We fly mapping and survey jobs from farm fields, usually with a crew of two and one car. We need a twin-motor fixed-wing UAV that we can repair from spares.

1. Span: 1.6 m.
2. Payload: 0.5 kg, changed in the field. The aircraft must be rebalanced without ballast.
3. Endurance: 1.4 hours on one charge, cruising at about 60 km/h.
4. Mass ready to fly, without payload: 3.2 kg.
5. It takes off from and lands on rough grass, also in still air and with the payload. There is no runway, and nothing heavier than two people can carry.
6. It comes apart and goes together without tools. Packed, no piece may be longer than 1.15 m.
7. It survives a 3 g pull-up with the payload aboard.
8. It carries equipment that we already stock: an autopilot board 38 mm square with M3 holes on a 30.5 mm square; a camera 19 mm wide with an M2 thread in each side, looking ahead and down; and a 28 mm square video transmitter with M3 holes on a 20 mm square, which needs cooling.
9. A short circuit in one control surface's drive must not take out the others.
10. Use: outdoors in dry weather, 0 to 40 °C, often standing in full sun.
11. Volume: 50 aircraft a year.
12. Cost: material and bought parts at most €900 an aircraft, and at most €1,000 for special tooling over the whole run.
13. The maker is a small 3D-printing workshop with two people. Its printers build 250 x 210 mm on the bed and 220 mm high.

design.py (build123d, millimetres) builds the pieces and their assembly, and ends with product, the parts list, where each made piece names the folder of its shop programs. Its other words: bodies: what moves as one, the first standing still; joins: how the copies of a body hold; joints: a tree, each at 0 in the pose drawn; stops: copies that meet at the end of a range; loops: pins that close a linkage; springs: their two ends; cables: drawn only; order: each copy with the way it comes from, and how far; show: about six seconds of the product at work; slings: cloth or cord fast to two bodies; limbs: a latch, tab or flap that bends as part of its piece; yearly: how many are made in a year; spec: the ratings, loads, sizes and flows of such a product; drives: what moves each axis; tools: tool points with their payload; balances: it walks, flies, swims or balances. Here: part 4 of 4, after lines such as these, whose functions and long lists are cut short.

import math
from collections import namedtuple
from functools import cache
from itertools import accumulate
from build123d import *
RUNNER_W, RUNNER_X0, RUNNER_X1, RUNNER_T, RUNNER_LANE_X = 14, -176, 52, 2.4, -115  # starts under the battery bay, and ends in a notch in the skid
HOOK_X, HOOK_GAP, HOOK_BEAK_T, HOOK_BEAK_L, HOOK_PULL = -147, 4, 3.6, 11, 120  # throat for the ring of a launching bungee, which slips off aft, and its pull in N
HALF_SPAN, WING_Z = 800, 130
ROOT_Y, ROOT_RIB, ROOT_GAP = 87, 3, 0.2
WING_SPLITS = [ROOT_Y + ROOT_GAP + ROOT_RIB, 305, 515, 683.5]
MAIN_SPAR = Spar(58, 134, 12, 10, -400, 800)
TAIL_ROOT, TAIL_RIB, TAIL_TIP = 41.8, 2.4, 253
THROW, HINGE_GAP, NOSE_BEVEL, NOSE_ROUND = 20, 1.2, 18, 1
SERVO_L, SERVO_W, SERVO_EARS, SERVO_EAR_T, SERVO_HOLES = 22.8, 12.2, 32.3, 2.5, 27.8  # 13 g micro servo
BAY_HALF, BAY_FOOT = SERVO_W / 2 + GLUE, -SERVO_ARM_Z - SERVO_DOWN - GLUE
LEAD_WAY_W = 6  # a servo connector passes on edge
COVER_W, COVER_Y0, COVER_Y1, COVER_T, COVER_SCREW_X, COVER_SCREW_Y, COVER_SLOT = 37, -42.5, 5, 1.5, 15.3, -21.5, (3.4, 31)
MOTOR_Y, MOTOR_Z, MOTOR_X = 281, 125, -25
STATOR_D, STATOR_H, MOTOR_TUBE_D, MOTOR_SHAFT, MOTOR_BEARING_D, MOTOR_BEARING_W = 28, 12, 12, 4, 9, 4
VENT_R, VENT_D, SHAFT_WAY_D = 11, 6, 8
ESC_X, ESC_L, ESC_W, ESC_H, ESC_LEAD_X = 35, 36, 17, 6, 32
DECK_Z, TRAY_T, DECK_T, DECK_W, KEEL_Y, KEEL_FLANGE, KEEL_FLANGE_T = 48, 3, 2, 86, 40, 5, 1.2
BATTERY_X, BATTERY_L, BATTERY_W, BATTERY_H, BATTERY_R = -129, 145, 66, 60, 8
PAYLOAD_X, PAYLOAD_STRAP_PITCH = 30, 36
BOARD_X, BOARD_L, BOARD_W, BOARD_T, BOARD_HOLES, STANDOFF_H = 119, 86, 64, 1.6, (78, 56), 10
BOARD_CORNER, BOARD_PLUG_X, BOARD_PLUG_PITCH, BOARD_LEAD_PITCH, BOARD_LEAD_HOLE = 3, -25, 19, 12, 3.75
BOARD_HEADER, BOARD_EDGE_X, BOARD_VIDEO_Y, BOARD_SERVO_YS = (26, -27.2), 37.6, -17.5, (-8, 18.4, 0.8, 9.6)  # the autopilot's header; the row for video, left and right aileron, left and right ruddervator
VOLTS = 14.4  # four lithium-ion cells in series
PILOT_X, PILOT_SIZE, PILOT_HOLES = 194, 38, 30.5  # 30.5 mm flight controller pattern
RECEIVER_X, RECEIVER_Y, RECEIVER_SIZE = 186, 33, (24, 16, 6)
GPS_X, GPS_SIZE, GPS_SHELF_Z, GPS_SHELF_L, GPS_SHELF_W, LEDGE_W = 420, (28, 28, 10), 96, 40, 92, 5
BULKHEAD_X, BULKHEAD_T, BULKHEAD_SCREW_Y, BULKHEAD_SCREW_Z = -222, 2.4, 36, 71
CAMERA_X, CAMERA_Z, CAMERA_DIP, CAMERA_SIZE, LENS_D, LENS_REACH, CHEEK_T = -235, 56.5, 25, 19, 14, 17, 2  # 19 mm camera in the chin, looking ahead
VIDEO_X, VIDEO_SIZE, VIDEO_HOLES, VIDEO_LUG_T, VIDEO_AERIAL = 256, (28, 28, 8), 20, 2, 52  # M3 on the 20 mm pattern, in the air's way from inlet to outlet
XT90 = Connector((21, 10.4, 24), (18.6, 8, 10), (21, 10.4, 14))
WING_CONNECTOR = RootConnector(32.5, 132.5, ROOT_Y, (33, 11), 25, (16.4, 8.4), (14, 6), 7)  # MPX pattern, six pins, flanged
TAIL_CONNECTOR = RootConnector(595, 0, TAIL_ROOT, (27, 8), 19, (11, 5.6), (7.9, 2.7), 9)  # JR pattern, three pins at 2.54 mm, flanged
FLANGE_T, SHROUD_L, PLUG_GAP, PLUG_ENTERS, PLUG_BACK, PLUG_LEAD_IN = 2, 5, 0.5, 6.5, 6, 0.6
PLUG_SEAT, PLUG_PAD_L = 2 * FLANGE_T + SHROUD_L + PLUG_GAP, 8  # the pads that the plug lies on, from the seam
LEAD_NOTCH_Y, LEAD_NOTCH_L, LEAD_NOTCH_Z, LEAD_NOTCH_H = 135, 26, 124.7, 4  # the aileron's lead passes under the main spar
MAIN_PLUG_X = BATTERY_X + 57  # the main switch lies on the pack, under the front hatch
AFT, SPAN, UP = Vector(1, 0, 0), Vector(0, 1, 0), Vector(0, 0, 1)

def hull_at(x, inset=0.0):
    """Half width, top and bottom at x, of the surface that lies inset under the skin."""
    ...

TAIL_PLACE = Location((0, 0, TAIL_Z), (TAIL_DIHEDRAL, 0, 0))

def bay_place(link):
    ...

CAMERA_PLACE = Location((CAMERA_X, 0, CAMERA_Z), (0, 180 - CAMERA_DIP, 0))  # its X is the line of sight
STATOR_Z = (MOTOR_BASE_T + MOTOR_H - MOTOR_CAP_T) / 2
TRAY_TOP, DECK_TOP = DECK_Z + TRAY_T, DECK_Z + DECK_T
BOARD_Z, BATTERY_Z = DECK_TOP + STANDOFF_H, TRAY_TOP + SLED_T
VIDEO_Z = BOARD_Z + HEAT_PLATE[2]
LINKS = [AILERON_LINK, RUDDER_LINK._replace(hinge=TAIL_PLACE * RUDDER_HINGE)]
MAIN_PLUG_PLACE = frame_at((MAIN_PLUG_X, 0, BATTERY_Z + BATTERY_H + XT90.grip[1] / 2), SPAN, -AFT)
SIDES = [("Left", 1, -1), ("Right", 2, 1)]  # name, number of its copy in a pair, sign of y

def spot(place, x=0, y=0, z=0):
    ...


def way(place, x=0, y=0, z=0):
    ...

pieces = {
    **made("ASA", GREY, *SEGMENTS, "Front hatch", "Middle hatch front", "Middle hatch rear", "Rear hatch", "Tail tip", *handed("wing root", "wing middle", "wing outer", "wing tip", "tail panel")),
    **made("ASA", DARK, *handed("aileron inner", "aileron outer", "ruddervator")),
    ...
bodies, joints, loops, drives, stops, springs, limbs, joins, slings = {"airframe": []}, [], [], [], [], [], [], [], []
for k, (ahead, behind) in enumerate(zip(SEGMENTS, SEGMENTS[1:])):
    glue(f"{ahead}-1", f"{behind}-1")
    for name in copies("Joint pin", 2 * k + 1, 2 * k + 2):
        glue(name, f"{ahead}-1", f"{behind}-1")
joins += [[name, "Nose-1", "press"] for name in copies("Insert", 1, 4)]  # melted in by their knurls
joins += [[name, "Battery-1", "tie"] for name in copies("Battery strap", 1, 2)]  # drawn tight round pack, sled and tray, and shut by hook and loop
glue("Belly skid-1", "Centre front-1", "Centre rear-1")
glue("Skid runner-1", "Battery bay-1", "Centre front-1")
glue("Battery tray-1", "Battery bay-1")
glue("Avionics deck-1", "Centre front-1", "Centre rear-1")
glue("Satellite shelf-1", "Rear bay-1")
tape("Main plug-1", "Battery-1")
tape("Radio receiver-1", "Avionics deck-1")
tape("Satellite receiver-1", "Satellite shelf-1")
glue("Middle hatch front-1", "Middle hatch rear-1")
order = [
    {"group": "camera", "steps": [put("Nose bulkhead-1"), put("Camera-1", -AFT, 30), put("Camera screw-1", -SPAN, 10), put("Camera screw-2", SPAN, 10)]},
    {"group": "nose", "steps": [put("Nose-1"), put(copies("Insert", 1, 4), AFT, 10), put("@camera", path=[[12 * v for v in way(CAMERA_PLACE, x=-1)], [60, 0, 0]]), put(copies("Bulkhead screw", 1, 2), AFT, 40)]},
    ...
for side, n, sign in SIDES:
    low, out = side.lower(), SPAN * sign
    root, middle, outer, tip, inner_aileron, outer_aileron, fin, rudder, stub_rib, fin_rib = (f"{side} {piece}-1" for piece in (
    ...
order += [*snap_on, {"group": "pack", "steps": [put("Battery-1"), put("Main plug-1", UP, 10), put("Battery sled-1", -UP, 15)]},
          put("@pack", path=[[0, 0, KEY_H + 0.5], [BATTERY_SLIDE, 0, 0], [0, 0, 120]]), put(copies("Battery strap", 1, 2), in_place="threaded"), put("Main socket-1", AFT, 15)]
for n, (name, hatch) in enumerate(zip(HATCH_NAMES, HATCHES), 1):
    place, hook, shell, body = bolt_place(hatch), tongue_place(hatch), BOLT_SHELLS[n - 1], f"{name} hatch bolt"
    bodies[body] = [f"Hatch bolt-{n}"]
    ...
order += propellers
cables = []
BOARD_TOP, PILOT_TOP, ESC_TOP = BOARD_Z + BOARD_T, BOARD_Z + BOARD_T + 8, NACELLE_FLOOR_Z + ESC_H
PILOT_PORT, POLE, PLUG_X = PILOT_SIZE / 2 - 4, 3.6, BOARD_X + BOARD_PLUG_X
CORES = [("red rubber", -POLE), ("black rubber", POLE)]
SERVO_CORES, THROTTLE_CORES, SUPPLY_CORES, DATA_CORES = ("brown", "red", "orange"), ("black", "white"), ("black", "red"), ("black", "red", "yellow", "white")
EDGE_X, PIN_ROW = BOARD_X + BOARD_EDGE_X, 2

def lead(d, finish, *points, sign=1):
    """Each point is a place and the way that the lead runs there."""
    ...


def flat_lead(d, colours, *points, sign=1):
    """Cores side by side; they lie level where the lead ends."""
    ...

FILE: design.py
def servo_end(link):
    """The last stretch of a servo's lead, along the way that leads into its bay."""
    bay, x = bay_place(link), -link.way * SERVO_L / 2
    lane = x - link.way * (LEAD_WAY_W / 2 - 1)
    return [(spot(bay, lane, COVER_Y0 - 6), way(bay, y=1)), (spot(bay, lane - link.way * 0.5, BAY_FOOT - 1), way(bay, y=1)), (spot(bay, x, BAY_FOOT + 4.5), way(bay, link.way, 1))]


for finish, pole in CORES:
    y, z, pad_y = math.copysign(XT90.grip[0] / 4, pole), MAIN_PLUG_PLACE.position.Z, math.copysign(BOARD_LEAD_PITCH / 2, pole)
    lead(5, finish, ((BATTERY_X - 8, y, BATTERY_Z + BATTERY_H), (1, 0, 0.6)), ((BATTERY_X + 12, y, z), AFT), ((MAIN_PLUG_X - XT90.grip[2], y, z), AFT))
    lead(5, finish, ((MAIN_PLUG_X + XT90.socket[2], y, z), AFT), ((PLUG_X - 34, pad_y, z - 4), AFT), ((PLUG_X, pad_y, BOARD_TOP + 18), -UP), ((PLUG_X, pad_y, BOARD_TOP), -UP))
for side, n, sign in SIDES:
    x, z, inside, outside = WING_CONNECTOR.x, WING_CONNECTOR.z, ROOT_Y - WING_CONNECTOR.back, ROOT_Y + PLUG_SEAT + PLUG_BACK
    for finish, off in CORES:
        y, pole_x, pole_z = BOARD_PLUG_PITCH - off * sign, x + off * sign, z + PIN_ROW
        lead(2.6, finish, ((PLUG_X, y, BOARD_TOP), UP), ((PLUG_X, y, BOARD_TOP + 16), UP), ((66, y + 8, 112), (-1, 0, 0.5)), ((pole_x, 54, z), (0, 1, 0.4)), ((pole_x, inside, pole_z), SPAN), sign=sign)
        lead(2.6, finish, ((pole_x, outside, pole_z), SPAN), ((ESC_LEAD_X + off * sign / 1.5, MOTOR_Y - 11, z + 1.5), SPAN),
             ((ESC_LEAD_X + off * sign / 1.5, MOTOR_Y + 1, z - 10.5), -UP), ((ESC_LEAD_X + off * sign / 1.5, MOTOR_Y + 1, ESC_TOP), -UP), sign=sign)
    throttle_x, servo_x, low = x - 4, x + 3, z - PIN_ROW
    flat_lead(1, THROTTLE_CORES, ((PILOT_X - 6, PILOT_PORT, PILOT_TOP), UP), ((160, 48, 100), -AFT), ((50, 50, 104), -AFT), ((throttle_x, 58, low - 4), (0, 1, 0.5)), ((throttle_x, inside, low), SPAN), sign=sign)
    flat_lead(1, THROTTLE_CORES, ((throttle_x, outside, low), SPAN), ((throttle_x - 3, MOTOR_Y - 40, 130), SPAN), ((ESC_LEAD_X, MOTOR_Y - 3.5, 123), -UP), ((ESC_LEAD_X, MOTOR_Y - 3.5, ESC_TOP), -UP), sign=sign)
    wing_feed, tail_feed = BOARD_SERVO_YS[n - 1] * sign, BOARD_SERVO_YS[n + 1] * sign
    flat_lead(1, SERVO_CORES[:2], ((EDGE_X, wing_feed, BOARD_TOP), UP), ((EDGE_X, wing_feed, BOARD_TOP + 14), UP), ((125, 38, 108), (-1, 0.2, 0.3)), ((56, 46, 112), -AFT),
              ((servo_x - 0.5, 60, low - 4), (0, 1, 0.5)), ((servo_x - 0.5, inside, low), SPAN), sign=sign)
    flat_lead(1, SERVO_CORES[2:], ((PILOT_X, PILOT_PORT, PILOT_TOP), UP), ((160, 42, 108), (-1, 0.1, 0.1)), ((58, 49, 112), -AFT), ((servo_x + 2, 61, low - 4), (0, 1, 0.5)), ((servo_x + 2, inside, low), SPAN), sign=sign)
    flat_lead(1, SERVO_CORES, ((servo_x, outside, low), SPAN), ((servo_x + 2, 118, 127), (0.3, 1, -0.2)), ((MAIN_SPAR.x, LEAD_NOTCH_Y, LEAD_NOTCH_Z), (1, 0.5, 0)), ((82, 165, 128), (0.3, 1, 0.1)),
              ((89, WING_SPLITS[1] - 40, 134), SPAN), ((89, WING_SPLITS[1], 134), SPAN), *servo_end(LINKS[0]), sign=sign)
    plug_x, along = TAIL_CONNECTOR.x, way(TAIL_PLACE, y=1)
    flat_lead(1, SERVO_CORES[:2], ((EDGE_X, tail_feed, BOARD_TOP), UP), ((EDGE_X, tail_feed, BOARD_TOP + 14), UP), ((240, 21, 104), AFT), ((GPS_X, 21, 114), AFT), ((565, 4, 109), AFT),
              (spot(TAIL_PLACE, plug_x - 0.5, 16), along), (spot(TAIL_PLACE, plug_x - 0.5, TAIL_ROOT - TAIL_CONNECTOR.back), along), sign=sign)
    flat_lead(1, SERVO_CORES[2:], ((PILOT_X + 6, PILOT_PORT, PILOT_TOP), UP), ((240, 24, 100), AFT), ((GPS_X, 24, 112), AFT), ((566, 6, 107), AFT),
              (spot(TAIL_PLACE, plug_x + 1.5, 16), along), (spot(TAIL_PLACE, plug_x + 1.5, TAIL_ROOT - TAIL_CONNECTOR.back), along), sign=sign)
    flat_lead(1, SERVO_CORES, (spot(TAIL_PLACE, plug_x + 2, TAIL_ROOT + PLUG_SEAT + PLUG_BACK), along), *servo_end(LINKS[1])[1:], sign=sign)
    vent = VENT_R / math.sqrt(2)
    for finish, y, off in (("black rubber", -vent, 0), ("red rubber", vent, -1.1), ("yellow rubber", vent, 1.1)):
        through = (MOTOR_Y + y + off, MOTOR_Z - vent)
        lead(2, finish, ((ESC_X - ESC_L / 2, MOTOR_Y + 0.6 * y + off, ESC_TOP - 2.5), -AFT), ((MOTOR_X + 10, *through), -AFT), ((MOTOR_X - STATOR_Z + STATOR_H / 2 + 2.5, *through), -AFT), sign=sign)
HEADER_X, HEADER_Y, VIDEO_PORT_Z = BOARD_X + BOARD_HEADER[0], BOARD_HEADER[1], VIDEO_Z + 4
flat_lead(1.2, DATA_CORES, ((HEADER_X, HEADER_Y, BOARD_TOP), UP), ((HEADER_X, HEADER_Y, BOARD_TOP + 12), UP), (((HEADER_X + PILOT_X - PILOT_PORT) / 2, HEADER_Y / 2, BOARD_TOP + 30), (1, 0.7, 0)), ((PILOT_X - PILOT_PORT, -3, PILOT_TOP), -UP))
flat_lead(1, DATA_CORES, ((PILOT_X + PILOT_PORT, 6, PILOT_TOP), UP), ((PILOT_X + PILOT_PORT + 6, 20, PILOT_TOP + 10), SPAN), ((PILOT_X + PILOT_PORT + 6, RECEIVER_Y, DECK_TOP + 12), -UP), ((RECEIVER_X + RECEIVER_SIZE[0] / 2, RECEIVER_Y, DECK_TOP + 3), -AFT))
flat_lead(1, DATA_CORES, ((PILOT_X + PILOT_PORT, -6, PILOT_TOP), UP), ((VIDEO_X, -12, 96), AFT), ((GPS_X - GPS_SIZE[0] / 2, 0, GPS_SHELF_Z + DECK_T + 3), AFT))
flat_lead(1, DATA_CORES[3:], ((PILOT_X + PILOT_PORT, 0, PILOT_TOP), UP), ((PILOT_X + PILOT_PORT + 10, 0, PILOT_TOP + 8), AFT), ((VIDEO_X - VIDEO_SIZE[0] / 2, 0, VIDEO_PORT_Z), (1, 0, -0.3)))
flat_lead(1.2, SUPPLY_CORES, ((EDGE_X, BOARD_VIDEO_Y, BOARD_TOP), UP), ((EDGE_X, BOARD_VIDEO_Y, BOARD_TOP + 12), UP), ((PILOT_X, -30, 82), AFT), ((VIDEO_X - 16, -30, 72), (1, 0, -0.3)), ((VIDEO_X - 3, -VIDEO_SIZE[1] / 2, VIDEO_PORT_Z), SPAN))
flat_lead(1, DATA_CORES[:3], (spot(CAMERA_PLACE, 1.5 - CAMERA_SIZE / 2), (1, 0, 2)), ((BULKHEAD_X - 4, -6, BULKHEAD_SCREW_Z + 8), (0, -0.5, 1)), ((-205, -40, 88), AFT), ((PILOT_X, -40, 88), AFT),
          ((VIDEO_X - 10, -36, 74), (1, 0, -0.3)), ((VIDEO_X + 3, -VIDEO_SIZE[1] / 2, VIDEO_PORT_Z), SPAN))


def flying(turns, roll=0, left=0, right=0, seconds=1.0):
    moves = {"left propeller": 360 * turns, "right propeller": 360 * turns, "left aileron": roll, "right aileron": -roll, "left ruddervator": left, "right ruddervator": right}
    return {"move": moves, "seconds": seconds, "steady": True}


product = {
    "name": "Twin-motor fixed-wing UAV",
    "yearly": 50,
    "pieces": pieces,
    "bodies": bodies,
    "joins": joins,
    "joints": joints,
    "loops": loops,
    "stops": stops,
    "springs": springs,
    "limbs": limbs,
    "slings": slings,
    "drives": drives,
    "tools": [{"on": "Avionics deck-1", "at": [PAYLOAD_X, 0, DECK_TOP], "payload_kg": 0.5}],
    "balances": True,
    "cables": cables,
    "order": order,
    "show": [flying(1), flying(3, roll=THROW), flying(6, roll=-THROW), flying(9, left=-THROW, right=-THROW), flying(12, left=THROW, right=THROW), flying(14, left=THROW, right=-THROW, seconds=0.7), flying(16, seconds=0.7)],
    "spec": {"grams": 3200, "size": [1035, 2 * HALF_SPAN, None], "volts": VOLTS, "watts": 130, "run_hours": 1.4, "use": "outdoor",
             "loads": [*({"on": f"{side} wing middle-1", "newtons": 62, "way": [0, 0, 1], "at": [MAIN_SPAR.x, sign * HALF_SPAN / 2, WING_Z]} for side, _, sign in SIDES),
                       {"on": "Skid runner-1", "newtons": HOOK_PULL, "way": [-1, 0, -0.3], "at": [HOOK_X, 0, round(hull_at(HOOK_X)[2] - RUNNER_T - HOOK_GAP / 2, 1)]}]},  # the bungee
}
